**Orchard sprayer that follows the foliage**

**Who and why**
- We spray orchards and vineyards under contract, and build and repair our own machines. Today's sprayers dose gaps and young trees like full canopy.
- We need a laser-guided, air-assisted sprayer for the three-point hitch that doses only where leaves are.

**Goals**
- Carry 400 litres of spray.
- Apply 900 L/ha at 6 km/h in 2.5 m rows; work from 3 to 8 km/h.
- Adjust the dose at least every 0.25 m of travel, in at least 15 height bands on each side.
- Cover canopy from 0.5 to 2.5 m high. Air must carry the spray 2.5 m to each side of the machine's centre.
- Mix and rinse with the air off.

**Limits**
- Width 1.75 m; height 2.4 m when parked.
- Mass 850 kg with a full tank.
- Parks full on a level floor, and can be rolled by hand.

**Must fit**
- ISO 730 category 1 hitch: lower pins 22 mm, shoulders 683 mm apart; top pin 19 mm, 460 mm higher.
- Power take-off: ISO 500 type 1, 540 rpm, 20 kW available. Its stub ends 500 to 575 mm ahead of the lower pins.
- Tractor supply: 12 V, 40 A.

**Conditions**
- Rough tracks with a full tank, rain and dust, copper and lime sulphur sprays.
- ISO 4254-1, ISO 4254-6 and ISO 13857. A stop in the cab and one on the machine.

**Making**
- 25 a year. A mid-priced machine: cost matters, but so does a lost spraying day.
- We are steel fabricators. Tooling must pay back at this volume, and two fitters assemble with hand tools.

# The design

**What the rows ask of the spray**

At 900 L/ha, 6 km/h and 2.5 m rows, the machine must deliver 900 × 6 × 2.5 / 600 = 22.5 L/min. At 8 km/h it covers 2.22 m/s, so ten dose changes a second give one every 0.22 m. Fifteen bands a side means at least thirty separately switched outlets. I take forty: four heads a side, five tips each. At 0.76 L/min and 2.8 bar they pass 30.4 L/min, so the heaviest dose needs the valves open about three quarters of the time.

**What the hitch has to hold**

The spray's centre lies 0.59 m behind the lower pins. I take the empty machine at 304 kg, 0.89 m behind them, and the operator's 15 kg of clean water 0.13 m behind them. The moment is 9.81 × (400 × 0.59 + 304 × 0.89 + 15 × 0.13) = 4.99 kN m, so the top link pulls 4.99 / 0.46 = 10.8 kN at rest. For rough tracks I allow three times that, 32.5 kN.

This pull lands in the middle of a bar between two hitch plates, 636 mm apart. As a simply supported beam it sees 32.5 × 0.636 / 4 = 5.2 kN m. A 50 × 50 × 5 mm section would reach about 450 MPa, beyond S355. An 80 × 80 × 5 mm section stays near 150 MPa. The 12 mm hitch plates brace the lower pins to this bar and run on along the rails and down the front legs. The rails are 50 × 50 × 5 mm.

**One fan, eight ducts**

Electric fans at each head would avoid ducts, but 12 V and 40 A is 480 W, and the valves take 336 W of it. The power take-off has 20 kW. An axial fan with a tower is simpler, but its air leaves one fixed outlet, and I want to aim air and tips together at each level. So one centrifugal fan feeds a distributor and eight 90 mm ducts.

The impeller is 510 mm across and runs at 2,800 rpm. Its rim moves at 75 m/s, at which a free aluminium ring carries 2,700 × 75² = 15 MPa. The blades bend at 45 to 65 MPa, where welded 5052 yields at about 65: they must be thicker, or shown to hold, before it spins. Disc, shroud and twelve blades are sheet, located by pegs and welded, coated against the mist, then balanced. This needs no casting pattern.

**Tank against the tractor, pump inside its outline**

A pump in front of the tank would push the tank back by about the 300 mm depth of the bay that it now stands in. That adds 400 × 9.81 × 0.3 / 0.46 = 2.6 kN to the top link, a quarter more. I put the pump in a bay of the tank instead. Its through shaft drives a 32 mm shaft, which runs back through a tunnel in the tank to the fan's gearbox. Jaw couplings at both ends take up the welded frame's errors.

The pump's splined end lies 180 mm behind the lower pins. Counting its two 72 mm sockets in full, the cardan shaft works between 824 and 899 mm; the bought shaft spans 760 to 1,000 mm.

**From 540 to 2,800 rpm, with a neutral**

Belt pulleys of 327 and 63 mm on 195 mm centres would leave the small one only about 95 degrees of wrap. One pair of spur gears, module 3 with 109 and 21 teeth, gives 5.19 to 1.

The working load is at most 265 N m at the power take-off, or 15 kW. The clutch slips at 400 N m, which puts 400 / 0.1635 = 2.4 kN on a tooth. Over the 24 mm or so where both gears' teeth have their full thickness, that is roughly 105 MPa of bending, modest beside the 430 MPa or so that case-hardened 16MnCr5 endures. At 265 N m the pinion's rear 6207 bearing carries about 1.1 kN, for a calculated life beyond 50,000 hours.

To mix with the air off, a lever slides the pinion 32 mm out of mesh. The meeting tooth ends are pointed, so they turn the impeller into mesh. It is shifted only with the drive at rest.

**Forty tips that open one by one**

Valves on the heads would respond faster, but would hang forty coils and plugs in the mist on adjustable arms. I put them on four stainless manifolds between distributor and tank and run 6 mm tubes to the tips. The price is a length of tube between valve and tip, which softens each pulse.

The manifold is 22 × 4 mm pipe in 316. At 7 bar its hoop stress is only about 2 MPa; the wall is there for the M16 end threads and the valves' O-ring seats.

Heads are sand-cast A356: 200 a year pay for a pattern and core box, not for a die. Copper sprays attack aluminium, so the liquid runs in stainless elbows, stems and tip holders, and a coat keeps the mist off the castings. Each head slides on a 30 × 2.5 mm post and turns 30 degrees either way. With 5 kg at each of the two upper levels and three times gravity taken as a fore-and-aft load, the post sees about 170 N m above its stay, or 125 MPa.

The laser scanner stands 1.36 m ahead of the tips, which leaves 0.6 s at 8 km/h to compute the dose. A ground radar supplies the speed.

**Plastic shells for 25 a year**

Tank and distributor are rotationally moulded HDPE, and the fan casing is two thermoformed halves. Their moulds see no injection pressure, so they can be light.

Such a tank can vary by 8 mm in depth. It is pushed forward against a padded bar, and a padded angle is bolted behind it in slots with 12 mm of travel each way. Two straps hold it down. Casing screws pass through metal sleeves, so they don't squeeze plastic.

**Liquid, wires and the stop**

The 114 L/min diaphragm pump leaves over 80 L/min for two jet agitators. Relief opens at 6 bar, below the valves' 7 bar rating. The manifolds' hoses and harnesses cross the tank through two upper tunnels.

Forty coils of 0.7 A draw 28 A. One contactor feeds them, and its coil loop passes through the machine's button, the cab's stop and a watchdog. Any of them shuts all the valves. They don't stop the fan; the tractor's power take-off does that.

**Putting it together and getting at it**

The welded frame comes first. The gearbox is built on the bench and bolted to the blower plate, followed by the valve rack, front casing, impeller, rear casing and distributor. The tank is lowered in, then the drive line slides through its tunnel, and the pump closes the line. Posts, heads, ducts and scanner go on last. Sliding guards bare the couplings for service. To reach the impeller, the fitter must first unclamp the ducts and free the feed tubes that hang behind the inlet.

**Check against the brief**

- 400 litres: met by estimate, about 434 to the brim, or some 416 if moulded 8 mm shallower and 20 mm lower. That would leave less than the usual 5% of spare room; if filling shows it, the mould must grow.
- 900 L/ha at 6 km/h: met at rated pressure, 30.4 against 22.5 L/min.
- Dose steps: the command rate is met over the speed range, 0.08 m at 3 km/h and 0.22 m at 8 km/h. The effect of the feed tubes is to be tested.
- Height bands: 20 separately switched tips a side, but their upright 80 degree fans overlap. How well the bands separate in the canopy is to be tested.
- Canopy cover and 2.5 m air reach: to be tested.
- Air off: met, by a 32 mm shift, where 29 mm parts the teeth.
- Width: met, 1.56 m with the heads turned fully and the arms as set. Each arm still needs a stop, as drawing it out over 97 mm breaks the limit.
- Height: met, about 2.13 m with the top heads at their limits.
- Mass: about 719 kg full by estimate, which is 304 kg empty, 400 kg of spray and 15 kg of clean water; to be weighed.
- Parking: met on a level floor, with about 225 kg on the worst-placed castor. On uneven ground a rigid frame may leave two castors to carry everything, and the worse-placed may then bear twice that, 450 kg. Castors for 250 kg would be overloaded, so all four are rated 500 kg, have brakes, and are bolted to leg plates of 110 × 140 mm. Rolling by hand is to be tested; they may roll harder than lighter ones.
- Hitch: met, with 22 and 19 mm pins, 683 mm between shoulders and 460 mm of height.
- Power take-off: met by calculation at 15 kW, if measurement bears out the 265 N m. While the fan runs up, the clutch slips at 400 N m, which is 22.6 kW at 540 rpm, so the drive must be engaged at low engine speed, and the clutch reset to 350 N m to stay within 20 kW.
- Supply: met, about 32 of 40 A.
- Rough tracks: calculated only, and without fatigue, which must be worked out for the hitch's welds; to be tested, as are rain and dust.
- ISO 13857 at the inlet: met, 7.5 mm slots with the impeller over 50 mm behind, where 20 are asked.
- ISO 4254-1: the drive shaft is guarded, with 65 mm overlap at the pump (50 required); full assessment to be done.
- ISO 4254-6: the filler is met, 1.2 m above the step and 272 mm in, within 1.5 m and 300 mm. The operator's clean water is met too: a separate tank of 15 litres with its own tap hangs outside the right front upright, below the stop button. Full assessment to be done.
- Stops: met for the spray. The machine has its button. For the cab, a switch box with a latching stop button comes with every machine; it plugs into the cab socket and breaks the same loop. Neither stops the fan: the buyer must be asked whether the machine's button has to trip the power take-off.
- Sprays: met in the choice of materials; how long the coats last is to be tested. Copper and lime sulphur would attack brass elbows and a pump of bare aluminium, so the elbows are stainless and the pump's liquid side is nylon-coated. Mist reaches heads, inlet ring and impeller, so these aluminium parts are coated too, the impeller before balancing. Gearbox halves and step tread are still bare and need a coat. All coats need inspection, and they add cost.
- Cost and tooling payback: not costed; moulds and patterns need quotes.
- Assembly by two fitters with hand tools: to be tested, as is the spraying time lost to repairs.

I release it for building one machine after the changes and sums named above. The tests named above and the full assessments to ISO 4254-1 and ISO 4254-6 come before the next.

design.py (build123d, millimetres) builds the pieces and their assembly, and ends with product, the parts list, where each made piece names the folder of its shop programs. Its other words: bodies: what moves as one, the first standing still; joins: how the copies of a body hold; joints: a tree, each at 0 in the pose drawn; stops: copies that meet at the end of a range; loops: pins that close a linkage; couples: gears, screws, belts and cables; followers: pushed along until they touch; cables: drawn only; order: each copy with the way it comes from, and how far; show: about six seconds of the product at work; along: threaded on before the wire is fixed; pushed: stays until it is moved on; carries: the load of its use; yearly: how many are made in a year; spec: the ratings, loads, sizes and flows of such a product; drives: what moves each axis; tools: tool points with their payload. Part 1 of 5:

FILE: design.py
"""Laser-guided variable-rate orchard sprayer, 400 litres, for a three-point hitch.

X points to the right, Y forward to the tractor, Z up. It stands on its parking castors, with the posts at Y = 0.
"""

import functools
import math

from build123d import *


SIDES = (-1, 1)
X, Y, Z = Vector(1, 0, 0), Vector(0, 1, 0), Vector(0, 0, 1)
BASE = (Align.CENTER, Align.CENTER, Align.MIN)
TOP = (Align.CENTER, Align.CENTER, Align.MAX)
M3_HOLE, M5_HOLE, M8_HOLE, M10_HOLE, DRAIN = 3.4, 5.5, 9, 11, 6
WASHER_M10 = 2
CRUSH_WALL = 2.5  # tubes that are welded through hollow sections where bolts pass
M8_SEAT, M10_SEAT = (hole + 2 * CRUSH_WALL for hole in (M8_HOLE, M10_HOLE))

# Frame
BEAM, LIGHT, TUBE_WALL, CORNER_INSIDE = 50, 40, 3, 2
HEAVY_WALL, LINK_SIZE = 5, 80  # of the sections that carry the full tank to the hitch; the top link's bar
BUSH_D, BUSH_TAP = 16, 18  # tapped bushes that are welded through the front bars, so that no bolt points at the tank
DECK = 385  # top of the rails
BEAM_Z = DECK - BEAM / 2
RAIL_X = 355
FRONT_Y = 1170  # front uprights
FRONT_FACE = FRONT_Y + BEAM / 2
SPAN = 2 * RAIL_X - BEAM
LEG_Y = (200, FRONT_Y)
CASTOR_H, CASTOR_WHEEL, CASTOR_TREAD, CASTOR_TRAIL = 170, 125, 50, 40
CASTOR_TOP, CASTOR_HOLES = (110, 140, 6), (80, 105)
CASTOR_TURNS = (8, -12, -65, -75)
PLATE = 8
UPRIGHT_X, UPRIGHT_TOP = 300, 1100
FRONT_TOP, LINK_BAR_Z = 1250, 875
LINK_BAR_Y = FRONT_Y + (LINK_SIZE - BEAM) / 2
LINK_FACE = LINK_BAR_Y + LINK_SIZE / 2
REGULATOR_X, UNIT_HOLES = 230, 60  # and the pitch of the bolts of such units
REAR_MEMBER_Y, CAP_T = 277, 3
CARRIER_Z, POST_BOLT_Z = (235, 430), (312, 408)
CARRIER_X = 400
BEARER_X, BEARER_L = 75, 190  # under the pump
HITCH_T, HITCH_Y, HITCH_Z, HITCH_SPAN, HITCH_MAST = 12, 1385, 450, 683, 460  # ISO 730 category 1
HITCH_NOSE, WELD_EDGE = 36, 8  # a plate stands so far past or short of a section, for its fillet weld
HITCH_BRACE, HITCH_WINDOW = 40, (520, 815)  # each hitch plate braces its lower pin to the link bar, before a window
KNEE, KNEE_WINDOW, KNEE_TIP, KNEE_ROUND = (480, 110), (230, 55), 16, 40  # it runs on along the rail and down the leg, as a knee
LOWER_PIN, TOP_PIN, TOP_GAP, TOP_PIN_Y = 22, 19, 46, HITCH_Y - 50  # ISO 730 category 1
LUG_JAW = (55, 14)  # the top lugs reach over and under the link bar
STEP_X, STEP_Z, TREAD, TREAD_T, TREAD_BEND = -435, 195, (110, 220, 32), 5, 8  # a step on the left, from which the filler is reached
STEP_Y, STEP_ARM, STEP_SCREWS, TREAD_SLOT = 900, (56, 12), 60, (50, 10)
WASH_TANK, WASH_WALL, WASH_ROUND = (200, 360, 260), 4, 25  # ISO 4254-6: 15 litres of clean water for the operator
WASH_BOLTS, WASH_AT = (70, 160), (1255, 730)  # it hangs outside the right front upright

# Posts, arms and clamps
POST_X, POST_D, POST_WALL, POST_Z = 435, 30, 2.5, (290, 2005)
BAR_D, BAR_WALL, BAR_Y = 20, 2.5, -27
CROSS_BAR_L, CROSS_BAR_Z = 1130, 1735
CLAMP, CLAMP_WALL, CLAMP_Y, CLAMP_PLAY = 50, 8, (-45, 25), 0.5
STAY_T, STAY_W, STAY_EYE, STAY_BOLT_X = 6, 34, 48, (215, 255)
STAY_Z = UPRIGHT_TOP + LIGHT
ARM_X = (235, 600)
EYE_T, EYE_R, EYE_TAIL, EYE_W = 6, 34, 70, 32
AIM, STOP_R, STOP_PIN, STOP_PLAY = 30, 22, 8, 0.4  # aim each way, and the pin that ends it
HEAD_GAPS = {-1: (267.5, 270), 1: (279.5, 253.5)}  # how far the lower three heads slide until they meet
LEVER_L, LEVER_STUD, LEVER_LEAN, SET_SCREW = 92, 20, 10, 16

# Heads: X runs from the middle of the fan out through the middle port, Z to the elbows
HEAD_X, HEAD_Y, HEAD_Z0, HEAD_PITCH = 627, -100, 470, 500  # of the pivots
HEAD_AIMS = {-1: (7, 0, -2, 0), 1: (8, 5, -5, -2)}  # as set, from the lowest up
PORTS, PORT_STEP, PORT_BORE, PORT_R, HEAD_WALL = 5, 15, 36, 190, 4
PORT_ROOT = 70
PALM = ((-18, 92, 90), (16, 104, 88), (50, 124, 73), (84, 147, 55), (118, 165, 37), (152, 178, 19))  # x, width, thickness
SPIGOT_D, SPIGOT_X, RING_D, RING_W = 90, (-66, -22), 98, 10
BOSS_R, BOSS_D, BOSS_Z = 100, 24, 30
STEM_D, STEM_Z, STEM_FLANGE, STEM_OFFSET = 14, -9, (18, 1.5), 2.5  # stainless stems keep the spray from the casting
STEM_SHANK, STEM_TOP = STEM_D - 0.4, BOSS_Z + STEM_FLANGE[1]
STEM_FLAT, STEM_FLOOR, KEY_PLAY = 7.5, 4, 0.1  # its flange's flat lies at a ledge of the boss, and its slot takes the holder's hexagon
LEDGE_R = BOSS_R + STEM_FLAT + 2 * KEY_PLAY
PIVOT, PAD_W = 45, 26
PAD_Z = BAR_Y - BAR_D / 2 - EYE_T - HEAD_Y
LEVER_TAP, STOP_DEPTH, PAD_ROOT = 16, 14, 22
ELBOW_TAP, ELBOW_RISE, ELBOW_REACH, PASSAGE = 7, 13, 18, 3
HOLDER_FLATS, HOLDER_L, HOLDER_NOSE, NOSE_SEAT, HOLDER_BORE, RELIEF = 12, 62, (8, 6), 7.5, (5, 42), (1.3, 1.5)  # inside the ports
CAP_THREAD, CAP_FLATS, CAP_TAP, CAP_LIP = 12, 14, 6, 1.5  # a cap clamps each tip's flange
TIP, TIP_FLANGE, TIP_FLATS, TIP_SKEW = (7, 12), (10.6, 2.5), 7.5, 8  # the fans stand upright, skewed to pass each other
TIP_KEY, TIP_GASKET, GASKET_SEAT = 1.5, (4, 6.8, 1.5), (7, 1.2)  # the depth of the slot that keys the tip; its gasket, squeezed by a fifth
HOLDER_R = BOSS_R + STEM_FLOOR

# Ducts
DUCT_D, DUCT_ROOT, DUCT_BORE, RIB_PITCH, CUFF_D, CUFF_L = 102, 93, 89.4, 17, 94, 44
BAND_W, BAND_T = 22, 1.2
# The way of each duct from its spigot to its head (side, level)
DUCT_ROUTES = {
    (-1, 3): [(-468, 194, 1566), (-435, 313, 1645), (-305, 297, 1747), (-255, 176, 1824), (-243, 49, 1869), (-281, -59, 1911), (-390, -103, 1955)],
    (-1, 2): [(-356, 144, 1672), (-360, 88, 1776), (-317, -24, 1808), (-236, -106, 1732), (-186, -113, 1611), (-212, -104, 1504), (-311, -99, 1456), (-421, -99, 1465)],
    (-1, 0): [(-219, 129, 1715), (-127, -7, 1801), (-95, -86, 1770), (-85, -137, 1648), (-88, -117, 1399), (-72, -99, 1100), (-49, -99, 800), (-52, -100, 577), (-88, -100, 457), (-179, -100, 380), (-311, -100, 376), (-428, -100, 426)],
    (-1, 1): [(-103, 138, 1801), (-95, 21, 1907), (-93, -147, 1861), (-87, -239, 1674), (-86, -230, 1410), (-95, -214, 1150), (-130, -203, 1020), (-214, -170, 927), (-324, -129, 914), (-431, -105, 951)],
    (1, 1): [(17, 137, 1802), (16, 26, 1908), (21, -147, 1861), (28, -229, 1674), (32, -223, 1410), (36, -214, 1200), (48, -215, 1038), (93, -201, 901), (172, -174, 849), (293, -134, 870), (421, -106, 934)],
    (1, 0): [(134, 118, 1762), (60, -8, 1814), (32, -86, 1762), (28, -126, 1649), (33, -115, 1399), (48, -101, 1100), (58, -99, 800), (62, -100, 642), (100, -100, 514), (186, -100, 443), (308, -100, 427), (439, -100, 444)],
    (1, 2): [(290, 150, 1656), (354, 123, 1743), (353, 11, 1822), (264, -103, 1769), (178, -122, 1660), (150, -112, 1539), (216, -101, 1445), (330, -98, 1437), (435, -99, 1469)],
    (1, 3): [(394, 154, 1544), (511, 173, 1565), (571, 203, 1635), (538, 226, 1732), (447, 219, 1805), (346, 177, 1858), (260, 56, 1887), (294, -83, 1928), (407, -109, 1974)],
}

# The way of each bundle of five feed tubes
TUBE_ROUTES = {
    (-1, 3): [(-100, 290, 1562), (-116, 286, 1644), (-163, 242, 1772), (-176, 133, 1864), (-164, 13, 1876), (-166, -98, 1826), (-216, -162, 1780), (-329, -189, 1799), (-457, -183, 1890)],
    (-1, 2): [(-100, 272, 1494), (-114, 268, 1598), (-153, 235, 1741), (-175, 134, 1839), (-175, 2, 1855), (-168, -109, 1787), (-155, -175, 1650), (-151, -182, 1456), (-215, -180, 1261), (-324, -180, 1189), (-370, -180, 1186), (-450, -181, 1221), (-528, -182, 1334)],
    (1, 3): [(100, 290, 1562), (98, 287, 1637), (89, 237, 1787), (83, 131, 1867), (76, 5, 1879), (101, -107, 1852), (175, -169, 1852), (285, -186, 1886), (450, -182, 1955)],
    (1, 2): [(100, 272, 1494), (119, 270, 1595), (181, 225, 1728), (198, 110, 1797), (161, -36, 1793), (126, -126, 1739), (99, -182, 1620), (92, -183, 1408), (164, -179, 1253), (295, -180, 1186), (428, -181, 1233), (528, -182, 1367)],
    (-1, 0): [(-12, -298, 1490), (45, -283, 1190), (70, -269, 884), (52, -227, 643), (-26, -194, 457), (-181, -175, 346), (-356, -176, 341), (-508, -180, 401)],
    (1, 1): [(-11, -289, 1213), (72, -298, 1006), (202, -255, 924), (355, -208, 895), (495, -185, 912)],
    (1, 0): [(-37, -271, 1000), (-42, -216, 754), (10, -175, 491), (147, -172, 335), (322, -176, 318), (489, -180, 386)],
    (-1, 1): [(-35, -249, 1038), (-155, -250, 897), (-279, -208, 834), (-413, -184, 850), (-506, -181, 908)],
}
# Before that, the four lower bundles lie flat in the slit between the left and the right ducts
SLIT_ROUTES = {
    (-1, 0): [(-70, 280, 1560), (-57, 285, 1700), (-45, 160, 1762), (-34, -40, 1768), (-29, -200, 1700), (-29, -268, 1610)],
    (1, 1): [(-32, 278, 1560), (-39, 275, 1668), (-45, 160, 1708), (-34, -27, 1702), (-29, -170, 1600), (-27, -255, 1400)],
    (1, 0): [(-20, 272, 1555), (-33, 262, 1645), (-45, 160, 1675), (-34, -20, 1666), (-28, -130, 1540), (-29, -240, 1260)],
    (-1, 1): [(-58, 271, 1555), (-50, 250, 1626), (-45, 165, 1643), (-34, -5, 1630), (-28, -90, 1500), (-29, -205, 1210)],
}
TUBE_SAG = (28, 30, 45, 28)  # below the neck of each head, from the lowest up
TAGS = (((-1, 1), -2), ((-1, 2), -4), ((-1, 2), -3), ((1, 0), -2), ((1, 1), -3), ((1, 2), -2), ((1, 3), -2))  # bundle, and the point of its way
DUCT_TIE_Z, ARCH_TIE = 1410, 560  # a strap round the four ducts that hang in the middle; a tie so far along each of the rear two
DUCT_TIE = ((-86, -286), (-29, -311), (32, -279), (72, -263), (88, -223), (89, -115), (73, -75), (33, -59), (-88, -61), (-128, -77), (-144, -117), (-142, -230), (-126, -270))
BUNDLE_R = 5.4  # of the five tubes' middles
TIE_D, BUNDLE_D = 5, 19.4  # a tie's strap, and the inside of a tag

# Blower: X and Y from the impeller's axis, Z to the rear
FAN_Y, FAN_Z = 150, 780
CASE_DEPTH, CASE_WALL, CASE_DRAFT, CASE_ROUND, RIM, RIM_T = 100, 5, 3, 40, 50, 5.4
SMALL_ARC, LARGE_ARC, THROAT_SLOPE, THROAT_ROUND = ((-40, -10), 292), ((36, -10), 368), 33, 65
NECK_X, NECK_TOP, COLLAR_Y, COLLAR, COLLAR_RAMP = (-125, 195), 470, 430, 4, 20
RIM_WEB = 138  # where the rim leaves the scroll for the neck
CREASE, CREASE_ARC = (145, 18, 3), (60, 70)  # a groove across the throat's shoulder: its place, radius and depth; its floor's radius and angle
CASE_DRAIN = (12, 14)  # a hole at the scroll's lowest point, and how far it lies from the split
RIM_BOLT, RIM_BOLT_OFFSET = 8.5, 27
CASE_HOLE, CASE_SLOT = 12, 3  # for the screws' sleeves; radial slots let the casing grow on its metal plates
RIM_SLEEVE, WALL_SLEEVE = (11.8, 17, 1.5), (11.8, 24, 2)  # shank, flange and flange's thickness
NECK_SCREWS, NECK_HOLE, RIVET_NUT = ((-30, 452), (100, 452)), 10.5, (9, 13)  # the nut's diameter and length
RIVET_FLANGE, NECK_SLEEVE = 0.6, (10, 18, 1.5)  # the sleeve's shank, flange and flange's thickness
INLET_D, INLET_BOLT_R, INLET_FLANGE_D, INLET_T = 340, 238, 500, 2
THROAT_D, BELL_R, THROAT_L = 256, 16, 56
GUARD_T, GUARD_HOOPS, GUARD_EYE = 4, (167, 197, 217), 24  # the hoops lie over inlet ring and casing
GUARD_WIRE, GUARD_PITCH, GUARD_RINGS = 3, 10.5, 14  # over the throat; ISO 13857 asks 20 behind slots of 8 or less; behind the ducts
GUARD_SPOKES = (8, 6)  # how many and how wide; every other one runs on to a screw
SEAT_BOLT_R, SEAT_BOLTS, SHAFT_HOLE = 225, 6, 90  # front half to its plate
BLOWER_PLATE, BLOWER_T, PLATE_CHAMFER = (640, 640), 12, 150
PLATE_WINDOWS = [((0, -235), (170, 230)), ((0, 130), (170, 110)), *[((s * 205, -150), (130, 220)) for s in SIDES]]
PLATE_Y = FAN_Y + CASE_DEPTH
UPRIGHT_Y = PLATE_Y + BLOWER_T + LIGHT / 2

# Distributor: a fan of eight spigots
FAN_CENTRE, FAN_R, FAN_WING, FAN_WAIST, FAN_WALL, FOOT_PLAY = (-45, 455), 387, 67, (482, 535), 5, 1
FOOT_WINDOW, SPIGOT_SPARE, SPIGOT_FLARE, MOULD_ROUND = (280, 170, 26), 13, 9, 7
OUTLETS, OUTLET_STEP, OUTLET_R = 8, 15, 402  # the ducts begin at that radius

# Impeller
IMPELLER_D, DISC_T, DISC_Z = 510, 5, -79
BLADES, BLADE_T, BLADE_H, BLADE_BEND, BLADE_WRAP, BLADE_CENTRE, BLADE_START = 12, 5, 100, 340, 25, 220, 133
PEGS, PEG_H, PEG_HOLE = (4, 20), 3, 7.2  # square pegs, so many degrees along a blade, locate it in disc and shroud
SHROUD_T, EYE_D, LIP_R, LIP_L = 3, 272, 16, 24
HUB_D, HUB_L, HUB_BORE, HUB_FLANGE_D, HUB_FLANGE_T, HUB_Z = 60, 55, 30, 110, 8, -98
END_WASHER, END_TAP = (48, 6), 22

# Gearbox: Z runs outward from the split, Y from the wheel to the pinion
MODULE, WHEEL_TEETH, PINION_TEETH, WHEEL_W, PINION_W, BACKLASH = 3, 109, 21, 28, 30, 0.2
CENTRES = MODULE * (WHEEL_TEETH + PINION_TEETH) / 2
SHAFT_Z = FAN_Z - CENTRES
WHEEL_HOLES, WHEEL_HOLE_D, WHEEL_HOLE_R, WHEEL_BORE = 5, 88, 96, 40
GEAR_ROOM, GEAR_DEPTH, GEAR_WALL, GEAR_FLANGE, GEAR_FLANGE_T, GEAR_HALF = (174, 76), 48, 7, 32, 12, 74
GEAR_DRAFT, GEAR_BOLT_OFFSET, COLUMN_D, GEAR_BOSS_D, GEAR_BOSS_Z, GEAR_RIB = 2, 19, 20, 94, 43, 6
GEAR_RIBS, GEAR_RIB_H, DOWEL = (-40, 220, 20, 160), 12, (8, 24)
PILOT_D, PILOT_H, LEAD_IN = 84, 4, 0.8
OIL_PORTS, OIL_BOSS_D, OIL_BOSS_Z, OIL_THREAD = ((0, -162), (0, -125), (0, 105)), 30, 59, 16  # drain, level, filler
BEARING, BEARING_Z, END_PLAY, BEARING_FIT = (35, 72, 17), 44, 0.15, 0.012  # 6207
SMALL_BEARING, SUPPORT_RING = (30, 72, 19), (30.1, 42, 2.5)  # 6306 and DIN 988, where the pinion goes onto its shaft
SEAT_D = BEARING[1] + 0.02  # H7: the outer rings slide in
SEAL = (35, 62, 7)
SEAL_Z = GEAR_HALF - SEAL[2]
SHOULDER_D, STUB_D, STUB_Z, STUB_L = 46, 32, GEAR_HALF + PILOT_H + 2, 75
PRESS, WHEEL_PRESS, PIN_PRESS, SLIP = 0.03, 0.05, 0.02, 0.03
WHEEL_KEY, STUB_KEY, HUB_KEY = (12, 8, 25), (10, 8, 70), (8, 7, 45)  # DIN 6885 A: width, height, length
KEY_SEAT = {8: 5, 7: 4}  # depth in the shaft, by the key's height
SPLIT_Y = PLATE_Y + BLOWER_T + GEAR_HALF

# The pinion slides forward out of mesh, so that the pump runs without the fan
SHIFT, MESH_Z, SLIDE_D, SLIDE_PLAY, TOOTH_LEAD = 32, 8, 32, 0.06, 1.5  # the gears mesh MESH_Z behind the split
ROOF_DEPTH, ROOF_RIDGE = 2.8, 0.3  # the tooth ends that meet are pointed at 90 degrees, and turn the impeller into mesh
PINION_COLLAR, FORK_GROOVE, FORK_Z = (54, 14), (46, 6.4), 30  # diameter and width of each; the groove's middle, behind the split
FORK_T, FORK_W, FORK_PLAY, FORK_REACH = 6, 66, 0.4, 10
SHIFT_ROD, ROD_RISE, ROD_TAP, SHIFT_PIN = (12, 128), 58, 14, (6, 24)
ROD_GUIDE, ROD_SEAL, ROD_LIP, ROD_BOSS_D = (25, 20), (12, 22, 7), 0.6, 40  # the guide's diameter, and where it begins
SHIFT_PIVOT, SHIFT_CLAMP, SHIFT_HANDLE, SHIFT_CRANK, SHIFT_W = (150, SPLIT_Y + 108), 150, 285, -15, 24
GATE_T, GATE_EDGE, PIVOT_SCREW, PIVOT_WASHER = 6, 20, (10, 10, 13), (10.5, 18, 1.6)  # ISO 7379: shoulder, its length, the thread's
SHIFT_SWING = math.degrees(math.atan(SHIFT / 2 / SHIFT_PIVOT[0]))
LEVER_Z = FAN_Z + ROD_RISE + SHIFT_ROD[0] / 2 + 1

# Drive line
COUPLING_D, COUPLING_HUB, COUPLING_FLANGE, COUPLING_GAP, COUPLING_SCREW = 95, 75, 12, 26, 25  # size 42
JAWS, JAW_L, JAW_ROOT, SPIDER_BORE = 4, 23, 56, 46
PUMP_Y, PUMP_FOOT, PUMP_BOLTS, PUMP_FOOT_T = 1035, SHAFT_Z - DECK, (2 * BEARER_X, 100), 18
PUMP_HALF, PUMP_STUB, PUMP_NOSE = 80, 160, 170  # from its middle to its bosses' faces, and to its shaft's rear and front ends
LINE_Y = (SPLIT_Y + STUB_Z + STUB_L + COUPLING_GAP, PUMP_Y - PUMP_STUB - COUPLING_GAP)
SLEEVE, SLEEVE_SEAT, SLEEVE_ROOM = (114, 3, 180), (107.6, 15), 20  # two guards, which slide into the tank's tunnel; their spigots
SLEEVE_TAP = 11  # an M5 screw keeps each guard on its spigot
# The tractor's stub ends 500 to 575 before the lower link pins (ISO 730 category 1), and the pump's 180 behind them.
# With its two sockets the cardan shaft then works 824 to 899 long.
PTO_D, PTO_SPLINES, PTO_GROOVE, PTO_SOCKET, YOKE_SCREW = 34.9, 6, (29.4, 9), 72, 32  # ISO 500 type 1
PTO_L, PTO_LONGEST, YOKE_D, CLUTCH = 760, 1000, 66, (150, 50, 105)  # shut and drawn out; the clutch's diameter, start and end
PTO_Y = PUMP_Y + PUMP_HALF + 20  # where its yoke begins
SHIELD, SHIELD_T, SHIELD_BOLT_R = (190, 230, 195), 3, 42  # ISO 4254-1: it overlaps the cardan shaft's guard by 65

# Tank: X across, Y up from the rails, Z to the rear
TANK_DEPTH, TANK_WALL, TANK_ROUND, TANK_BLEND = 650, 7, 55, 14
TANK_HALF, TANK_H, TANK_SHOULDER, TANK_CORNER = 475, 950, 260, 65
TANK_WAIST = (-345, 400, 520)  # the left side steps in for the filter
PAD_T, TANK_PAD = 6, (40, 540)  # rubber strips under the tank, and before and behind it
TANK_SCATTER = 8  # a moulding may be so much deeper or shallower; it stands against the front pad
TANK_Y, TANK_Z = FRONT_Y - BEAM / 2 - PAD_T - TANK_DEPTH / 2, DECK + PAD_T
TANK_BAYS = ((-1, 380, 385, 300, 70), (1, 240, 320, 50, 25))  # for pump and coupling: face, width, height, depth, rounding
TUNNEL_X, TUNNEL_Z, TANK_DRAFT = 115, 945, 2  # two tunnels tie the broad faces, and take hoses and harnesses
TUNNELS = ((0, SHAFT_Z, 126), *[(s * TUNNEL_X, TUNNEL_Z, 60) for s in SIDES])  # place and bore
FLUTES = (*[(TANK_HALF, y, 35) for y in (150, 320, 490)], *[(TANK_WAIST[0], y, 22) for y in (140, 275)])  # side, height, depth
FLUTE_ROOT, FLUTE_FLANK = 44, 0.8  # its floor's width, and the run of a flank to its depth
TANK_BEARER_X, GROOVE, GROOVE_FLANK = 265, (50, 20), 12  # the straps lie in grooves above the bearers
SUMP, SUMP_Y, SUMP_L, SUMP_ROUND = ((236, -45), (50, -90)), 687, 220, 25  # its flanks lie between the bearers
OUTLET_Y, AGITATOR_AT, TANK_PORT = 647, (165, 735), 40  # the outlet in the sump's floor, an agitator in each flank
SUMP_FLANGE, SUMP_THREAD, FLY_NUT = (66, 6), (47.8, 2.309, 18), (58, 7, 22)  # G 1 1/2; the lengths count from the tank's skin
SUMP_DROP, SUMP_REACH = 42, 65  # of the hose tails
FILLER_X, FILLER_D, FILLER_H, FILLER_HOLE, LID_THREAD = -55, 280, 30, 240, 260  # ISO 4254-6: within 300 of the side with the step
GAUGE_X, GAUGE_Y, GAUGE_L = 180, 690, 900  # the float gauge
DRAIN_VALVE, VALVE_BODY, VALVE_PORT, VALVE_BACK, VALVE_BOLTS, LUG_T = (-438, OUTLET_Y), (84, 64), 76, -40, 44, 6  # outside the left rail
DRAIN_TURN, LATCH_R, LATCH_PIN, LATCH_BOSS, LATCH_LIFT = 180, 34, (6, 5), 16, 6  # a sprung pin locks its lever at each quarter turn
DRAIN_PORT, DRAIN_CAP_TAP = (58, 76), 14  # G 1 1/2, as on the sump: where its thread begins and ends; the cap's thread
STRAP, STRAP_TOP, STRAP_END, STRAP_BEND = (40, 2), TANK_H - 28, 30, 45
STUD, STUD_LAP, STUD_THREAD = (10, 185), 60, 80  # they take a tank that is 20 higher or lower
STRAP_SPAN, STRAP_Y = TANK_DEPTH + TANK_SCATTER - 2 * GROOVE[1], TANK_Y - TANK_SCATTER / 2
STUD_Y = STRAP_SPAN / 2 + STRAP[1] + STUD[0] / 2
TANK_STOP_Y, TANK_STOP_Z = TANK_Y - TANK_DEPTH / 2 - PAD_T, 1032  # the heel of the angle that is pushed up behind the tank
STOP_BAR, STOP_T, STOP_BOLT, STOP_TRAVEL = (80, 52), 4, 50, 24  # its legs; its bolts lie so far behind its heel, in slots

# Hose tails: outside and bore
SUCTION, DELIVERY, RETURN, SECTION, HOSE_GRIP = (38, 31), (25, 20), (19, 15), (13, 9), 22
JET, JET_RISE, JET_SPREAD, JET_DIP = 10, 88, 80, 12  # each agitator's two jets sweep the floor toward the corners of its side

# Valve rack
RACK_Z, RACK_BOLT_Z = (1040, 1490), (1070, UPRIGHT_TOP + LIGHT / 2)
RACK_Y = UPRIGHT_Y + LIGHT
TIERS, TIER_PITCH = 4, 110
MANIFOLD, MANIFOLD_WALL, MANIFOLD_L = 22, 4, 640  # stainless pipe, which bears copper and lime sulphur sprays
MANIFOLD_FOOT, FOOT_DROP = (4, 30, 56), 32  # thickness, width and length; its bolt lies so far under the pipe
MANIFOLD_Y = RACK_Y + LIGHT / 2 + MANIFOLD_FOOT[0] + MANIFOLD / 2
TIER_Z = [RACK_BOLT_Z[1] + FOOT_DROP + k * TIER_PITCH for k in range(TIERS)]
VALVES, VALVE_PITCH, VALVE_LIFT, VALVE_SEAT, VALVE_OUT = 10, 40, 1, 10, (24, 11)
PLUNGER, COIL_D, COIL_Z, PLUG_Z = (9, 22), 30, (20, 47), 34
VALVE_SPIGOT, VALVE_EAR = (10, 6), (13, 15)  # its spigot sets each valve's place on the pipe
SADDLE, SADDLE_T, SADDLE_GAP = (35, 39), 4, 2  # two screws draw the valve's saddle and a clamp together round the pipe
PLUG, PLUG_Y, PLUG_GLAND, PLUG_PINS = (16, 26), COIL_D / 2 + 4, (12, 24), 8  # EN 175301-803 form C
TUBE_D, END_PORT_TAP, PLUG_THREAD, HOSE_ELBOW, HARNESS_D = 6, 16, 11, (19, 38), 10

# Control box, scanner and radar
BOX, BOX_T, BOX_LIP, BOX_Z, RIM_FRAME_T, LID_T = (560, 320, 90), 2, 22, 1130, 6, 3
BOX_BOLTS = (2 * REGULATOR_X + UNIT_HOLES, 190)
GASKET_T, GASKET_GAP, GASKET_STOP, LID_SCREW_EDGE, BONDED_SEAL = 3, 2, 10, 9, 1
BOARD, BOARD_HOLES, STANDOFF = (130, 90, 1.6), (120, 80), 10
VALVE_PLUG, POWER_PLUG, BUS_PLUGS = (0, -37), (-50, -6), ((-14, 37), (44, 37))
BOARD_AT = ((175, -35), (35, -35), (175, 75), (35, 75))
COMPUTER, FUSE_BLOCK, CONTACTOR, CONVERTER = ((-150, 90), (130, 100, 42)), ((-100, -15), (70, 64, 32)), ((-200, -15), (44, 56, 46)), ((-100, -95), (70, 50, 24))  # place, size
EAR, ENTRY_Z, STOP_BUTTON_Y = 7, 56, -55
HARNESS_X, SENSOR_X, SOCKET_X = (252, 208, 164, 120), (82, 48), (-215, -160)  # sockets: four harnesses; radar, scanner; battery, cab
SENSOR_D, SOCKET_D, BUTTON_D, STANDOFF_D, STANDOFF_TAP, CORNER_GAP = 16, 28, 22.5, 4.2, 8, 1
SOCKET_OUT, SOCKET_IN, PLUG_RING, PLUG_L, PLUG_ELBOW = 18, 18, (7, 22), 44, (26, 33)  # from the wall's outside
MAST_TOP, MAST_BOLT_Z, SCANNER_Z, SCANNER_HOLES, SCAN_PLANE = 1560, (1490, 1540), 1615, 40, 65
HOOD, HOOD_T, HOOD_Y = (96, 195, 45), 3, FRONT_Y + LIGHT / 2
RADAR_TILT, RADAR_W, RADAR_T, RADAR_LEG, RADAR_ARM, RADAR = 35, 110, 3, (20, 45), 110, (96, 80, 76)
RADAR_X, RADAR_BOLTS, RADAR_HOLE = 170, 84, 60  # its bolts lie between the left bearers
FILTER_Z, FILTER_OUT_X, REGULATOR_T = 760, -118, 3  # the filter's bowl hangs outside the rail


def polar(r, angle, centre=(0, 0)):
    return (centre[0] + r * math.cos(math.radians(angle)), centre[1] + r * math.sin(math.radians(angle)))


def spread(count, step):
    """count values, step apart, centred on zero."""
    return [(k - (count - 1) / 2) * step for k in range(count)]


def corners(across, along):
    return [(i * across / 2, j * along / 2) for j in SIDES for i in SIDES]


def at(point, z_dir=Z, x_dir=None):
    return Location(Plane(point, x_dir=x_dir, z_dir=z_dir))


def nearest(sketch, points):
    return [sketch.vertices().sort_by_distance((*p, 0))[0] for p in points]


def turned(profile):
    """The solid of a closed profile of (radius, z) about Z."""
    with BuildPart() as part:
        with BuildSketch(Plane.XZ):
            Polygon(*profile, align=None)
        revolve(axis=Axis.Z)
    return part.part


def bore(point, way, diameter, depth, tip=True):
    """Drills into the piece that is being built, from point along way."""
    r = diameter / 2
    add(at(point, way) * turned([(0, 0), (r, 0), (r, depth), (0, depth + 0.6 * r * tip)]), mode=Mode.SUBTRACT)


def tapped(point, way, diameter, pitch, thread, depth):
    """A blind tapped hole: the thread at its major diameter, and the core hole beyond it."""
    bore(point, way, diameter - pitch, depth)
    bore(point, way, diameter, thread, tip=False)


# ---------------------------------------------------------------- blower casing


def scroll(grow, top, web=None):
    """The outline of the scroll at its rim, grown all round, with the neck run up to top. From the angle web it runs straight to the neck."""
    (small, r_small), (large, r_large) = SMALL_ARC, LARGE_ARC
    r_small, r_large, left, right = r_small + grow, r_large + grow, NECK_X[0] - grow, NECK_X[1] + grow
    tongue = [(left, small[1] + math.sqrt(r_small**2 - (left - small[0]) ** 2))]
    if web:
        x, y = polar(r_small, web, small)
        tongue = [(left, y + (left - x) * math.tan(math.radians(web - 90))), (x, y)]
    throat = polar(r_large, THROAT_SLOPE, large)
    knee = (right, throat[1] + (throat[0] - right) / math.tan(math.radians(THROAT_SLOPE)))
    with BuildSketch() as outline:
        with BuildLine():
            ThreePointArc(tongue[-1], polar(r_small, 150, small), polar(r_small, 180, small))
            ThreePointArc(polar(r_small, 180, small), polar(r_large, 290, large), throat)
            Polyline(throat, knee, (right, top), (left, top), *tongue)
        make_face()
        fillet(nearest(outline, (tongue[0], knee)), THROAT_ROUND - grow)
    return outline.sketch


def scroll_body(grow):
    """Half of the scroll as a solid its neck too long."""
    top = NECK_TOP + 150
    with BuildPart() as body:
        extrude(scroll(grow, top), CASE_DEPTH + grow, taper=CASE_DRAFT)
        fillet([e for e in body.faces().sort_by(Axis.Z)[-1].edges() if e.center().Y < top - 20], CASE_ROUND + grow)
    return body.part


def neck_section(grow, y):
    """The neck's section at height y, through both halves."""
    lean = CASE_DEPTH * math.tan(math.radians(CASE_DRAFT))
    left, right, half = NECK_X[0] - grow, NECK_X[1] + grow, CASE_DEPTH + grow
    with BuildSketch(Plane((0, y, 0), x_dir=X, z_dir=-Y)) as section:
        Polygon((left, 0), (left + lean, -half), (right - lean, -half), (right, 0), (right - lean, half), (left + lean, half), align=None)
        fillet([v for v in section.vertices() if abs(v.Y) > 1], CASE_ROUND + grow)
    return section.sketch


def casing_form(grow):
    """What lies under one skin of a casing half: grow is 0 for the outside, less the wall for the inside."""
    (along, radius, depth), (floor, arc) = CREASE, CREASE_ARC
    inward = CASE_ROUND + (CASE_DEPTH - CASE_ROUND) * math.tan(math.radians(CASE_DRAFT))
    shoulder = Pos(*LARGE_ARC[0]) * Rot(0, 0, THROAT_SLOPE) * Pos(LARGE_ARC[1] - inward, along, CASE_DEPTH - CASE_ROUND)
    crease = shoulder * Rot(0, -45, 0) * Pos(CASE_ROUND - depth - floor, 0, 0) * Rot(0, -arc / 2, 0)
    with BuildPart() as form:
        add(scroll_body(grow))
        with BuildPart(mode=Mode.PRIVATE) as collar:
            loft([neck_section(grow + out, COLLAR_Y + y) for out, y in ((-1, -COLLAR_RAMP - 4), (COLLAR, -4), (COLLAR, 100))], ruled=True)
            split(bisect_by=Plane.XY)
        add(collar.part)
        with BuildSketch(Plane(crease)):
            with Locations((floor + radius, 0)):
                Circle(radius - grow)
        revolve(axis=crease.y_axis, revolution_arc=arc, mode=Mode.SUBTRACT)
    return form.part


def rim_bolts():
    """Round the scroll from the tongue to the throat, then up the left side of the neck."""
    (small, r_small), (large, r_large) = SMALL_ARC, LARGE_ARC
    throat = polar(r_large + RIM_BOLT_OFFSET, THROAT_SLOPE, large)
    return [
        *[polar(r_small + RIM_BOLT_OFFSET, a, small) for a in (135, 168)],
        *[polar(r_large + RIM_BOLT_OFFSET, a, large) for a in (199, 222, 253, 284, 323, 351)],
        *[polar(run, THROAT_SLOPE + 90, throat) for run in (-100, 50, 240)],
        *[(NECK_X[0] - RIM_BOLT_OFFSET, y) for y in (355, 425)],
    ]


INLET_BOLTS = [polar(INLET_BOLT_R, a) for a in range(0, 360, 90)]
SEAT_SCREWS = [polar(SEAT_BOLT_R, k * 360 / SEAT_BOLTS) for k in range(SEAT_BOLTS)]
CASE_LOWEST = (LARGE_ARC[0][0], LARGE_ARC[0][1] - LARGE_ARC[1])


def radial_slot(point):
    with BuildSketch() as slot:
        with Locations(point):
            SlotCenterToCenter(CASE_SLOT, CASE_HOLE, rotation=math.degrees(math.atan2(point[1], point[0])))
    return slot.sketch


def casing_half(opening, screws):
    with BuildPart() as half:
        extrude(scroll(RIM, NECK_TOP + 50, RIM_WEB), RIM_T, dir=Z)
        add(casing_form(0))
        add(casing_form(-CASE_WALL), mode=Mode.SUBTRACT)
        split(bisect_by=Plane((0, NECK_TOP, 0), z_dir=-Y))
        with BuildSketch():
            Circle(opening / 2)
            with Locations(*rim_bolts()):
                Circle(CASE_HOLE / 2)
            for point in screws:
                add(radial_slot(point))
            with Locations(*NECK_SCREWS):
                Circle(NECK_HOLE / 2)
        extrude(amount=2 * CASE_DEPTH, mode=Mode.SUBTRACT)
        bore((*CASE_LOWEST, CASE_DRAIN[1]), Y, CASE_DRAIN[0], 2 * CASE_WALL)
    return half.part


def make_rear_casing():
    return casing_half(INLET_D, INLET_BOLTS)


def make_front_casing():
    with BuildPart() as half:
        add(mirror(casing_half(SHAFT_HOLE, SEAT_SCREWS), Plane.XY, mode=Mode.PRIVATE))
    return half.part


FAN_FACE = CASE_DEPTH + COLLAR - CASE_WALL - FOOT_PLAY
OUTLET_ANGLES = [90 - a for a in spread(OUTLETS, OUTLET_STEP)]  # from the left


def distributor_form(grow):
    """What lies within one skin of the distributor, as it is moulded: with its spigots shut and too long."""
    skin, end = COLLAR - CASE_WALL - FOOT_PLAY + grow, OUTLET_R + CUFF_L + SPIGOT_SPARE + grow
    left, right = (polar(FAN_R, 90 + s * FAN_WING, FAN_CENTRE) for s in (1, -1))
    waist = [(NECK_X[0], FAN_WAIST[0]), (NECK_X[1], FAN_WAIST[1])]
    with BuildSketch() as outline:
        with BuildLine():
            ThreePointArc(left, polar(FAN_R, 90, FAN_CENTRE), right)
            Polyline(right, waist[1], (NECK_X[1], 0), (NECK_X[0], 0), waist[0], left)
        make_face()
        fillet(nearest(outline, (left, right)), CASE_ROUND + 8)
        fillet(nearest(outline, waist), 20)
        offset(amount=skin, kind=Kind.INTERSECTION)
    with BuildPart() as form:
        extrude(outline.sketch, CASE_DEPTH + skin, taper=CASE_DRAFT)
        fillet([e for e in form.faces().sort_by(Axis.Z)[-1].edges() if e.center().Y > 50], CASE_ROUND + skin)
        mirror(about=Plane.XY)
        split(bisect_by=Plane((0, COLLAR_Y - grow, 0), z_dir=Y))
        fillet(form.faces().sort_by(Axis.Y)[0].edges(), MOULD_ROUND + grow)
        with BuildPart(mode=Mode.PRIVATE) as spigot:
            r, root = SPIGOT_D / 2 + grow, FAN_R + skin + 1 - 0.38 * grow
            add(turned([(0, root - 3 * SPIGOT_FLARE), (r + SPIGOT_FLARE, root - 3 * SPIGOT_FLARE), (r + SPIGOT_FLARE, root - SPIGOT_FLARE), (r, root), (r, end), (0, end)]))
            fillet(spigot.faces().sort_by(Axis.Z)[-1].edges(), MOULD_ROUND + grow)
        for angle in OUTLET_ANGLES:
            add(at((*FAN_CENTRE, 0), (*polar(1, angle), 0), Z) * spigot.part)
    return form.part


def make_distributor():
    with BuildPart() as body:
        add(distributor_form(0))
        add(distributor_form(-FAN_WALL), mode=Mode.SUBTRACT)
        with BuildSketch(Plane((sum(NECK_X) / 2, COLLAR_Y, 0), X, Y)):
            RectangleRounded(*FOOT_WINDOW)
        extrude(amount=2 * FAN_WALL, mode=Mode.SUBTRACT)
        for angle in OUTLET_ANGLES:
            bore((*polar(OUTLET_R + CUFF_L, angle, FAN_CENTRE), 0), (*polar(1, angle), 0), SPIGOT_D + 2, SPIGOT_SPARE + 1, tip=False)
        with BuildSketch():
            with Locations(*NECK_SCREWS):
                Circle(RIVET_NUT[0] / 2)
        extrude(amount=CASE_DEPTH, both=True, mode=Mode.SUBTRACT)
    return body.part


# ---------------------------------------------------------------- tank

SUMP_SLOPE = math.atan2(SUMP[0][1] - SUMP[1][1], SUMP[0][0] - SUMP[1][0])
FLANK_PORT = Pos(AGITATOR_AT[0], 0, (AGITATOR_AT[0] - SUMP[1][0]) * math.tan(SUMP_SLOPE)) * Rot(0, -math.degrees(SUMP_SLOPE), 0)
# Outlet, left and right agitator: Z points into the tank, and the hose leaves toward -X
TANK_PORTS = [at((0, SUMP[1][1], TANK_Y - OUTLET_Y), Y, X), *[at((0, SUMP[1][1], TANK_Y - AGITATOR_AT[1]), Y, s * X) * FLANK_PORT for s in SIDES]]
GAUGE_PORT = (GAUGE_X, TANK_H, TANK_Y - GAUGE_Y)


def creases(body):
    """The edges at which two faces meet at more than ten degrees."""
    sides = {}
    for face in body.faces():
        for edge in face.edges():
            sides.setdefault(edge, []).append(face.normal_at(edge @ 0.5))
    return [edge for edge, normals in sides.items() if normals[0].get_angle(normals[-1]) > 10]


def tank_sump(grow):
    with BuildPart() as sump:
        with BuildSketch(Plane.XY.offset(TANK_Y - SUMP_Y)) as section:
            flank = [(SUMP[0][0], 100), *SUMP]
            Polygon(*flank[::-1], *[(-x, y) for x, y in flank], align=None)
            fillet(section.vertices(), SUMP_ROUND + 5)
            if grow:
                offset(amount=grow)
        extrude(amount=SUMP_L / 2 + grow, both=True)
        fillet([e for face in sump.faces().filter_by(Plane.XY) for e in face.edges()], SUMP_ROUND + grow)
    return sump.part


def tank_bay(grow, face, width, height, depth, rounding):
    """A bay in the front or the rear face. It is open below, so that the tank is lowered over what stands in it."""
    with BuildPart() as bay:
        with BuildSketch(Plane.XY.offset(face * (TANK_DEPTH / 2 - depth + grow))):
            RectangleRounded(width - 2 * grow, 2 * (height - grow), 100 - grow)
        extrude(amount=depth + 20, dir=face * Z, taper=-TANK_DRAFT)
        fillet(bay.faces().sort_by(Axis.Z)[0 if face > 0 else -1].edges(), rounding - grow)
    return bay.part


def strap_groove(grow):
    """Runs up the front, over the top and down the rear, about x = 0."""
    half, rise = GROOVE[0] / 2 - 0.57 * grow, 2 * GROOVE[1]
    with BuildPart() as core:
        for x, out in ((-half - 2 * GROOVE_FLANK, rise), (-half, 0), (half, 0), (half + 2 * GROOVE_FLANK, rise)):
            with BuildSketch(Plane.YZ.offset(x)):
                RectangleRounded(2 * (STRAP_TOP + grow + out), TANK_DEPTH + 2 * (grow + out - GROOVE[1]), STRAP_BEND + grow + out)
        loft(ruled=True)
    with BuildPart() as groove:
        Box(2 * (half + 2 * GROOVE_FLANK), 3 * TANK_H, 2 * TANK_DEPTH)
        add(core.part, mode=Mode.SUBTRACT)
        fillet([e for e in groove.edges() if abs(abs(e.center().X) - half) < 0.01], 8 - grow)
    return groove.part


def tank_flute(grow, x, height, depth):
    """Stiffens a side wall from front to rear."""
    sunk = math.copysign(depth, x)
    with BuildPart() as flute:
        with BuildSketch() as section:
            floor = [(x - sunk, height + s * FLUTE_ROOT / 2) for s in SIDES]
            Polygon(*floor, *[(x + sunk, height - s * (FLUTE_ROOT / 2 + 2 * depth * FLUTE_FLANK)) for s in SIDES], align=None)
            fillet(nearest(section, floor), TANK_BLEND)
            if grow:
                offset(amount=-grow)
        extrude(amount=TANK_DEPTH, both=True)
    return flute.part


@functools.cache
def tank_form(grow):
    """What lies within one skin of the tank."""
    waist, low, high = TANK_WAIST
    shoulders = [(TANK_HALF, TANK_H), (-TANK_HALF, TANK_H)]
    rest = [(-TANK_HALF, high), (waist, low), (waist, 0), (TANK_HALF, 0)]
    hollows = [
        *[tank_bay(grow, *bay) for bay in TANK_BAYS],
        *[Pos(s * TANK_BEARER_X, 0) * strap_groove(grow) for s in SIDES],
        *[tank_flute(grow, *flute) for flute in FLUTES],
    ]
    for x, z, diameter in TUNNELS:
        waist_r = diameter / 2 - grow
        mouth_r = waist_r + TANK_DEPTH * math.tan(math.radians(TANK_DRAFT / 2))
        hollows.append(Pos(x, z - TANK_Z) * turned([(0, -TANK_DEPTH), (mouth_r, -TANK_DEPTH), (waist_r, 0), (mouth_r, TANK_DEPTH), (0, TANK_DEPTH)]))
    with BuildPart() as form:
        with BuildSketch() as outline:
            Polygon(*shoulders, *rest, align=None)
            fillet(nearest(outline, shoulders), TANK_SHOULDER)
            fillet(nearest(outline, rest), TANK_CORNER)
            if grow:
                offset(amount=grow)
        extrude(amount=TANK_DEPTH / 2 + grow, both=True)
        fillet([e for face in form.faces().filter_by(Plane.XY) for e in face.edges()], TANK_ROUND + grow)
        for hollow in hollows:
            add(hollow, mode=Mode.SUBTRACT)
            fillet(creases(form.part), TANK_BLEND + grow)
        add(tank_sump(grow))
        fillet(creases(form.part), PAD_T - grow)
        with Locations(at((FILLER_X, TANK_H + grow, 0), Y)):
            Cylinder(FILLER_D / 2 + grow, FILLER_H, align=BASE)
        neck = form.edges().filter_by(GeomType.CIRCLE).filter_by(lambda e: abs(e.radius - FILLER_D / 2 - grow) < 0.1).sort_by(Axis.Y)
        fillet(neck[0], TANK_BLEND - grow)
        fillet(form.faces().sort_by(Axis.Y)[-1].edges(), TANK_BLEND + grow)
    return form.part


def make_tank():
    with BuildPart() as tank:
        add(tank_form(0))
        add(tank_form(-TANK_WALL), mode=Mode.SUBTRACT)
        bore((FILLER_X, TANK_H + FILLER_H, 0), -Y, FILLER_HOLE, 2 * TANK_WALL, tip=False)
        for port in TANK_PORTS:
            bore(port.position, port.z_axis.direction, TANK_PORT, 2 * TANK_WALL)
        bore(GAUGE_PORT, -Y, TANK_PORT, 2 * TANK_WALL)
    return tank.part


def make_tank_pad():
    with BuildPart() as pad:
        with BuildSketch():
            RectangleRounded(*TANK_PAD, 5)
        extrude(amount=PAD_T)
    return pad.part


def make_tank_strap():
    """Lies in a groove of the tank, whose floor is at z = 0. A stud is welded to each end."""
    with BuildPart() as strap:
        with BuildSketch(Plane.YZ):
            RectangleRounded(STRAP_SPAN + 2 * STRAP[1], 2 * (STRAP_TOP + STRAP[1]), STRAP_BEND + STRAP[1])
            RectangleRounded(STRAP_SPAN, 2 * STRAP_TOP, STRAP_BEND, mode=Mode.SUBTRACT)
        extrude(amount=STRAP[0] / 2, both=True)
        split(bisect_by=Plane.XY.offset(STRAP_END))
    return strap.part


STOP_BAR_L = 2 * UPRIGHT_X + LIGHT


def stop_slots():
    with BuildSketch() as slots:
        with Locations(*[(s * UPRIGHT_X, -STOP_BOLT) for s in SIDES]):
            SlotCenterToCenter(STOP_TRAVEL, M10_HOLE, rotation=90)
    return slots.sketch


def make_stop_bar():
    """An angle with its heel on the X axis. It slides on the stop arms until its pad lies on the tank, and is then bolted down."""
    with BuildPart() as bar:
        add(bent([(-STOP_BAR[0], 0), (0, 0), (0, STOP_BAR[1])], STOP_T, STOP_BAR_L, Plane.YZ))
        extrude(stop_slots(), STOP_T, mode=Mode.SUBTRACT)
    return bar.part


def make_strap_stud():
    """M10 at its lower end."""
    with BuildPart() as bar:
        Cylinder(STUD[0] / 2, STUD[1], align=BASE)
    return bar.part


# ---------------------------------------------------------------- heads

PORT_ANGLES = spread(PORTS, PORT_STEP)


def palm(wall):
    """The flared middle of a head, from its round neck out between the ports."""
    with BuildPart() as body:
        for x, wide, thick in PALM:
            with BuildSketch(Plane.YZ.offset(x - wall * (x == PALM[-1][0]))):
                SlotOverall(wide - 2 * wall, thick - 2 * wall)
        loft()
    return body.part


def head_outside(stock):
    """With stock on the bosses and on the pad."""
    with BuildPart() as head:
        add(palm(0))
        start, end, r = *SPIGOT_X, SPIGOT_D / 2
        with Locations(at((0, 0, 0), X)):
            add(turned([(0, start), (r - 1, start), (r, start + 2), (r, end), (RING_D / 2, end + 2), (RING_D / 2, end + RING_W - 4), (r - 2, end + RING_W + 2), (0, end + RING_W + 2)]))
        for angle in PORT_ANGLES:
            with Locations(at((*polar(PORT_R, angle), 0), (*polar(1, angle), 0), Z)):
                Cylinder(PORT_BORE / 2 + HEAD_WALL, PORT_R - PORT_ROOT, align=TOP)
        with Locations(*[(*polar(BOSS_R, angle), STEM_TOP + stock) for angle in PORT_ANGLES]):
            Cone(BOSS_D / 2 + 0.8, BOSS_D / 2, 17 + stock, align=TOP)
        with BuildSketch(Plane.XY.offset(-PAD_Z - stock)):
            with Locations((PIVOT + STOP_R / 2, 0)):
                SlotCenterToCenter(STOP_R, PAD_W)
        extrude(amount=PAD_Z + stock - PAD_ROOT, taper=-4)
    return head.part

def head_air_way(past):
    """The room inside a head, run on by past beyond the spigot and the mouths."""
    with BuildPart() as room:
        add(palm(HEAD_WALL + 0.3))
        with Locations(at((SPIGOT_X[0] - past, 0, 0), X)):
            Cylinder(SPIGOT_D / 2 - HEAD_WALL - 1, past - SPIGOT_X[0] - 10, align=BASE)
        for angle in PORT_ANGLES:
            with Locations(at((*polar(PORT_R + past, angle), 0), (*polar(1, angle), 0), Z)):
                Cylinder(PORT_BORE / 2, PORT_R + past - PORT_ROOT, align=TOP)
    return room.part


def make_head():
    with BuildPart() as head:
        add(head_outside(0))
        add(head_air_way(5), mode=Mode.SUBTRACT)
        add(Pos(0, 0, BOSS_Z) * ring(2 * BOSS_R - BOSS_D - 1, 2 * LEDGE_R, 2 * STEM_FLANGE[1]), mode=Mode.SUBTRACT)
        for angle in PORT_ANGLES:
            bore((*polar(BOSS_R, angle), BOSS_Z), -Z, STEM_D, BOSS_Z, tip=False)
        tapped((PIVOT, 0, -PAD_Z), Z, 10, 1.5, LEVER_TAP, LEVER_TAP + 3)
        bore((PIVOT + STOP_R, 0, -PAD_Z), Z, STOP_PIN - PIN_PRESS, STOP_DEPTH + 0.5)
    return head.part


def stem_outline():
    """A shank, a lead-in to the press fit, and the flange."""
    shank, seat, flange, edge = STEM_SHANK / 2, (STEM_D + PRESS) / 2, STEM_FLANGE[0] / 2, 0.2
    lower = [(0, STEM_Z), (shank - edge, STEM_Z), (shank, STEM_Z + edge), (shank, PORT_BORE / 2), (seat, PORT_BORE / 2 + 1)]
    return [*lower, (seat, BOSS_Z), (flange, BOSS_Z), (flange, STEM_TOP - edge), (flange - edge, STEM_TOP), (0, STEM_TOP)]


def make_feed_stem():
    """Is pressed into a boss of the head, and leads from the elbow above it to the tip holder toward +X."""
    with BuildPart() as stem:
        add(turned(stem_outline()))
        bore((0, 0, STEM_TOP), -Z, 9, ELBOW_TAP + 4, tip=False)
        bore((0, 0, STEM_TOP), -Z, 10, ELBOW_TAP + 2, tip=False)  # M10 x 1 for the elbow
        bore((-STEM_OFFSET, 0, STEM_TOP), -Z, PASSAGE, STEM_TOP)
        for x, z in ((STEM_FLOOR, 0), (STEM_FLAT, STEM_TOP)):
            with Locations(at((x, 0, z), X, Y)):
                Box(STEM_FLANGE[0], HOLDER_FLATS + KEY_PLAY, STEM_D, align=BASE, mode=Mode.SUBTRACT)
        bore((STEM_FLOOR, 0, 0), -X, HOLDER_NOSE[0], NOSE_SEAT, tip=False)
    return stem.part


HOLDER_HEX = HOLDER_L - CAP_TAP - RELIEF[1] - 1  # where its hexagon ends


def holder_outline():
    """A plain nose, the chamfered ends of the hexagon, a relief, and the cap's thread."""
    nose, flat, cap, neck, end = (HOLDER_NOSE[0] - SLIP) / 2, HOLDER_FLATS / 2, CAP_THREAD / 2, (CAP_THREAD - RELIEF[0]) / 2, HOLDER_L + TIP_KEY
    lower = [(0, -HOLDER_NOSE[1]), (nose - 0.5, -HOLDER_NOSE[1]), (nose, 0.5 - HOLDER_NOSE[1]), (nose, 0), (flat + 0.5, 0), (flat + 1.5, 1)]
    upper = [(flat + 1.5, HOLDER_HEX - 1), (flat + 0.5, HOLDER_HEX), (neck, HOLDER_HEX), (neck, HOLDER_HEX + RELIEF[1]), (cap, HOLDER_HEX + RELIEF[1])]
    return [*lower, *upper, (cap, end - 0.5), (cap - 0.5, end), (0, end)]


def make_tip_holder():
    """Its hexagon lies in the slot of a stem, which takes the cap's torque. The slot in its end keys the tip, over a gasket."""
    with BuildPart() as holder:
        add(turned(holder_outline()))
        with BuildSketch():
            Circle(HOLDER_FLATS)
            RegularPolygon(HOLDER_FLATS / 2, 6, major_radius=False, mode=Mode.SUBTRACT)
        extrude(amount=HOLDER_HEX, mode=Mode.SUBTRACT)
        Cylinder(TIP_GASKET[0] / 2, 3 * HOLDER_L, mode=Mode.SUBTRACT)
        bore((0, 0, -HOLDER_NOSE[1]), Z, *HOLDER_BORE)
        with Locations(Pos(0, 0, HOLDER_L) * Rot(0, 0, TIP_SKEW)):
            Box(2 * CAP_THREAD, TIP_FLATS + KEY_PLAY, TIP_KEY, align=BASE, mode=Mode.SUBTRACT)
        bore((0, 0, HOLDER_L), -Z, *GASKET_SEAT, tip=False)
    return holder.part


# ---------------------------------------------------------------- frame

# Box sections along Z: size, length, and holes through both walls as (z, way, diameter)
RAIL = (BEAM, FRONT_FACE - BEAM / 2, [(100, Y, DRAIN), (FRONT_Y - BEAM / 2, Y, M8_HOLE)])  # the front upright drains through it into the leg
REAR_BEAM = (BEAM, 2 * CARRIER_X - LIGHT, [(CARRIER_X - LIGHT / 2, Y, DRAIN)])
LINK_SPAN = SPAN - 2 * HITCH_T
CROSS_MEMBER = (BEAM, SPAN, [(SPAN / 2, Y, DRAIN)])
FRONT_MEMBER = (BEAM, LINK_SPAN, [(LINK_SPAN / 2, Y, DRAIN), *[(LINK_SPAN / 2 - RADAR_X + x, X, BUSH_D) for x in spread(2, RADAR_BOLTS)]])
FRONT_BAR = (BEAM, SPAN, [(SPAN / 2 + x, X, BUSH_D) for x in spread(2, BOX_BOLTS[0])])
LINK_BAR = (LINK_SIZE, LINK_SPAN, [(LINK_SIZE, Y, DRAIN), *[(LINK_SPAN / 2 + REGULATOR_X + x, X, BUSH_D) for x in spread(2, UNIT_HOLES)]])
LEG = (BEAM, DECK - BEAM - CASTOR_H - PLATE, [(18, X, DRAIN)])
BEARER_START = REAR_MEMBER_Y + BEAM / 2
TANK_BEARER = (BEAM, FRONT_Y - BEAM / 2 - BEARER_START, [(STRAP_Y + s * STUD_Y - BEARER_START, Y, M10_SEAT) for s in SIDES])
PUMP_BEARER_Y = FRONT_Y - BEAM / 2 - BEARER_L
PUMP_BEARER = (BEAM, BEARER_L, [(PUMP_Y + s * PUMP_BOLTS[1] / 2 - PUMP_BEARER_Y, Y, M10_SEAT) for s in SIDES])
FRONT_UPRIGHT = (BEAM, FRONT_TOP - DECK, [])
STEP_HANGER = (LIGHT, DECK - BEAM - STEP_Z, [])
BLOWER_UPRIGHT = (LIGHT, UPRIGHT_TOP - DECK, [(RACK_BOLT_Z[0] - DECK, Y, M8_SEAT), *[(FILTER_Z + z - DECK, X, M8_SEAT) for z in spread(2, UNIT_HOLES)]])
BLOWER_BAR = (LIGHT, 2 * UPRIGHT_X + LIGHT, [(UPRIGHT_X + LIGHT / 2 + s * x, way, M8_SEAT) for s in SIDES for x, way in ((UPRIGHT_X, X), (STAY_BOLT_X[0], Y), (STAY_BOLT_X[1], Y))])
STOP_REACH = TANK_STOP_Y - STOP_BOLT - UPRIGHT_Y - LIGHT / 2
STOP_ARM = (LIGHT, STOP_REACH + 30, [(LIGHT, Y, DRAIN), (STOP_REACH, Y, M10_SEAT)])
POST_CARRIER = (LIGHT, CARRIER_Z[1] - CARRIER_Z[0], [(z - CARRIER_Z[0], X, M10_SEAT) for z in POST_BOLT_Z])
MAST = (LIGHT, MAST_TOP - FRONT_TOP, [(z - FRONT_TOP, Y, M8_SEAT) for z in MAST_BOLT_Z])
RACK_UPRIGHT = (LIGHT, RACK_Z[1] - RACK_Z[0], [(z - RACK_Z[0], Y, M8_SEAT) for z in (RACK_BOLT_Z[0], *(t - FOOT_DROP for t in TIER_Z))])
CROSS_CLAMP = (CLAMP, CLAMP_Y[1] - CLAMP_Y[0], [(-CLAMP_Y[0], Y, POST_D + CLAMP_PLAY), (BAR_Y - CLAMP_Y[0], X, BAR_D + CLAMP_PLAY)])
CLAMP_SCREWS = [(Vector(CLAMP / 2, 0, -CLAMP_Y[0]), -X), (Vector(0, -CLAMP / 2, BAR_Y - CLAMP_Y[0]), Y)]  # M8, onto the post and onto the bar

# Round tubes along Z: diameter, wall, length, holes
POST = (POST_D, POST_WALL, POST_Z[1] - POST_Z[0], [(z - POST_Z[0], X, M10_SEAT) for z in POST_BOLT_Z])
CROSS_BAR = (BAR_D, BAR_WALL, CROSS_BAR_L, [])
ARM = (BAR_D, BAR_WALL, ARM_X[1] - ARM_X[0], [])


def cross_holes(holes):
    for z, way, diameter in holes:
        with Locations(at((0, 0, z), way)):
            Cylinder(diameter / 2, 2 * BEAM, mode=Mode.SUBTRACT)


def box_section(size, length, holes, wall=TUBE_WALL):
    with BuildPart() as tube:
        with BuildSketch():
            RectangleRounded(size, size, wall + CORNER_INSIDE)
            RectangleRounded(size - 2 * wall, size - 2 * wall, CORNER_INSIDE, mode=Mode.SUBTRACT)
        extrude(amount=length)
        cross_holes(holes)
    return tube.part


def round_tube(diameter, wall, length, holes=()):
    with BuildPart() as tube:
        with BuildSketch():
            Circle(diameter / 2)
            Circle(diameter / 2 - wall, mode=Mode.SUBTRACT)
        extrude(amount=length)
        cross_holes(holes)
    return tube.part


def make_rail():
    return box_section(*RAIL, HEAVY_WALL)


def make_rear_beam():
    return box_section(*REAR_BEAM)


def make_cross_member():
    return box_section(*CROSS_MEMBER)


def make_front_member():
    return box_section(*FRONT_MEMBER, HEAVY_WALL)


def make_front_bar():
    return box_section(*FRONT_BAR)


def make_link_bar():
    return box_section(*LINK_BAR, HEAVY_WALL)


def make_stop_arm():
    return box_section(*STOP_ARM)


def make_step_hanger():
    return box_section(*STEP_HANGER)


def make_leg():
    return box_section(*LEG)


def make_tank_bearer():
    return box_section(*TANK_BEARER)


def make_pump_bearer():
    return box_section(*PUMP_BEARER, HEAVY_WALL)


def make_front_upright():
    return box_section(*FRONT_UPRIGHT)


def make_blower_upright():
    return box_section(*BLOWER_UPRIGHT)


def make_blower_bar():
    return box_section(*BLOWER_BAR)


def make_post_carrier():
    return box_section(*POST_CARRIER)


def make_mast():
    return box_section(*MAST)


def make_rack_upright():
    return box_section(*RACK_UPRIGHT)
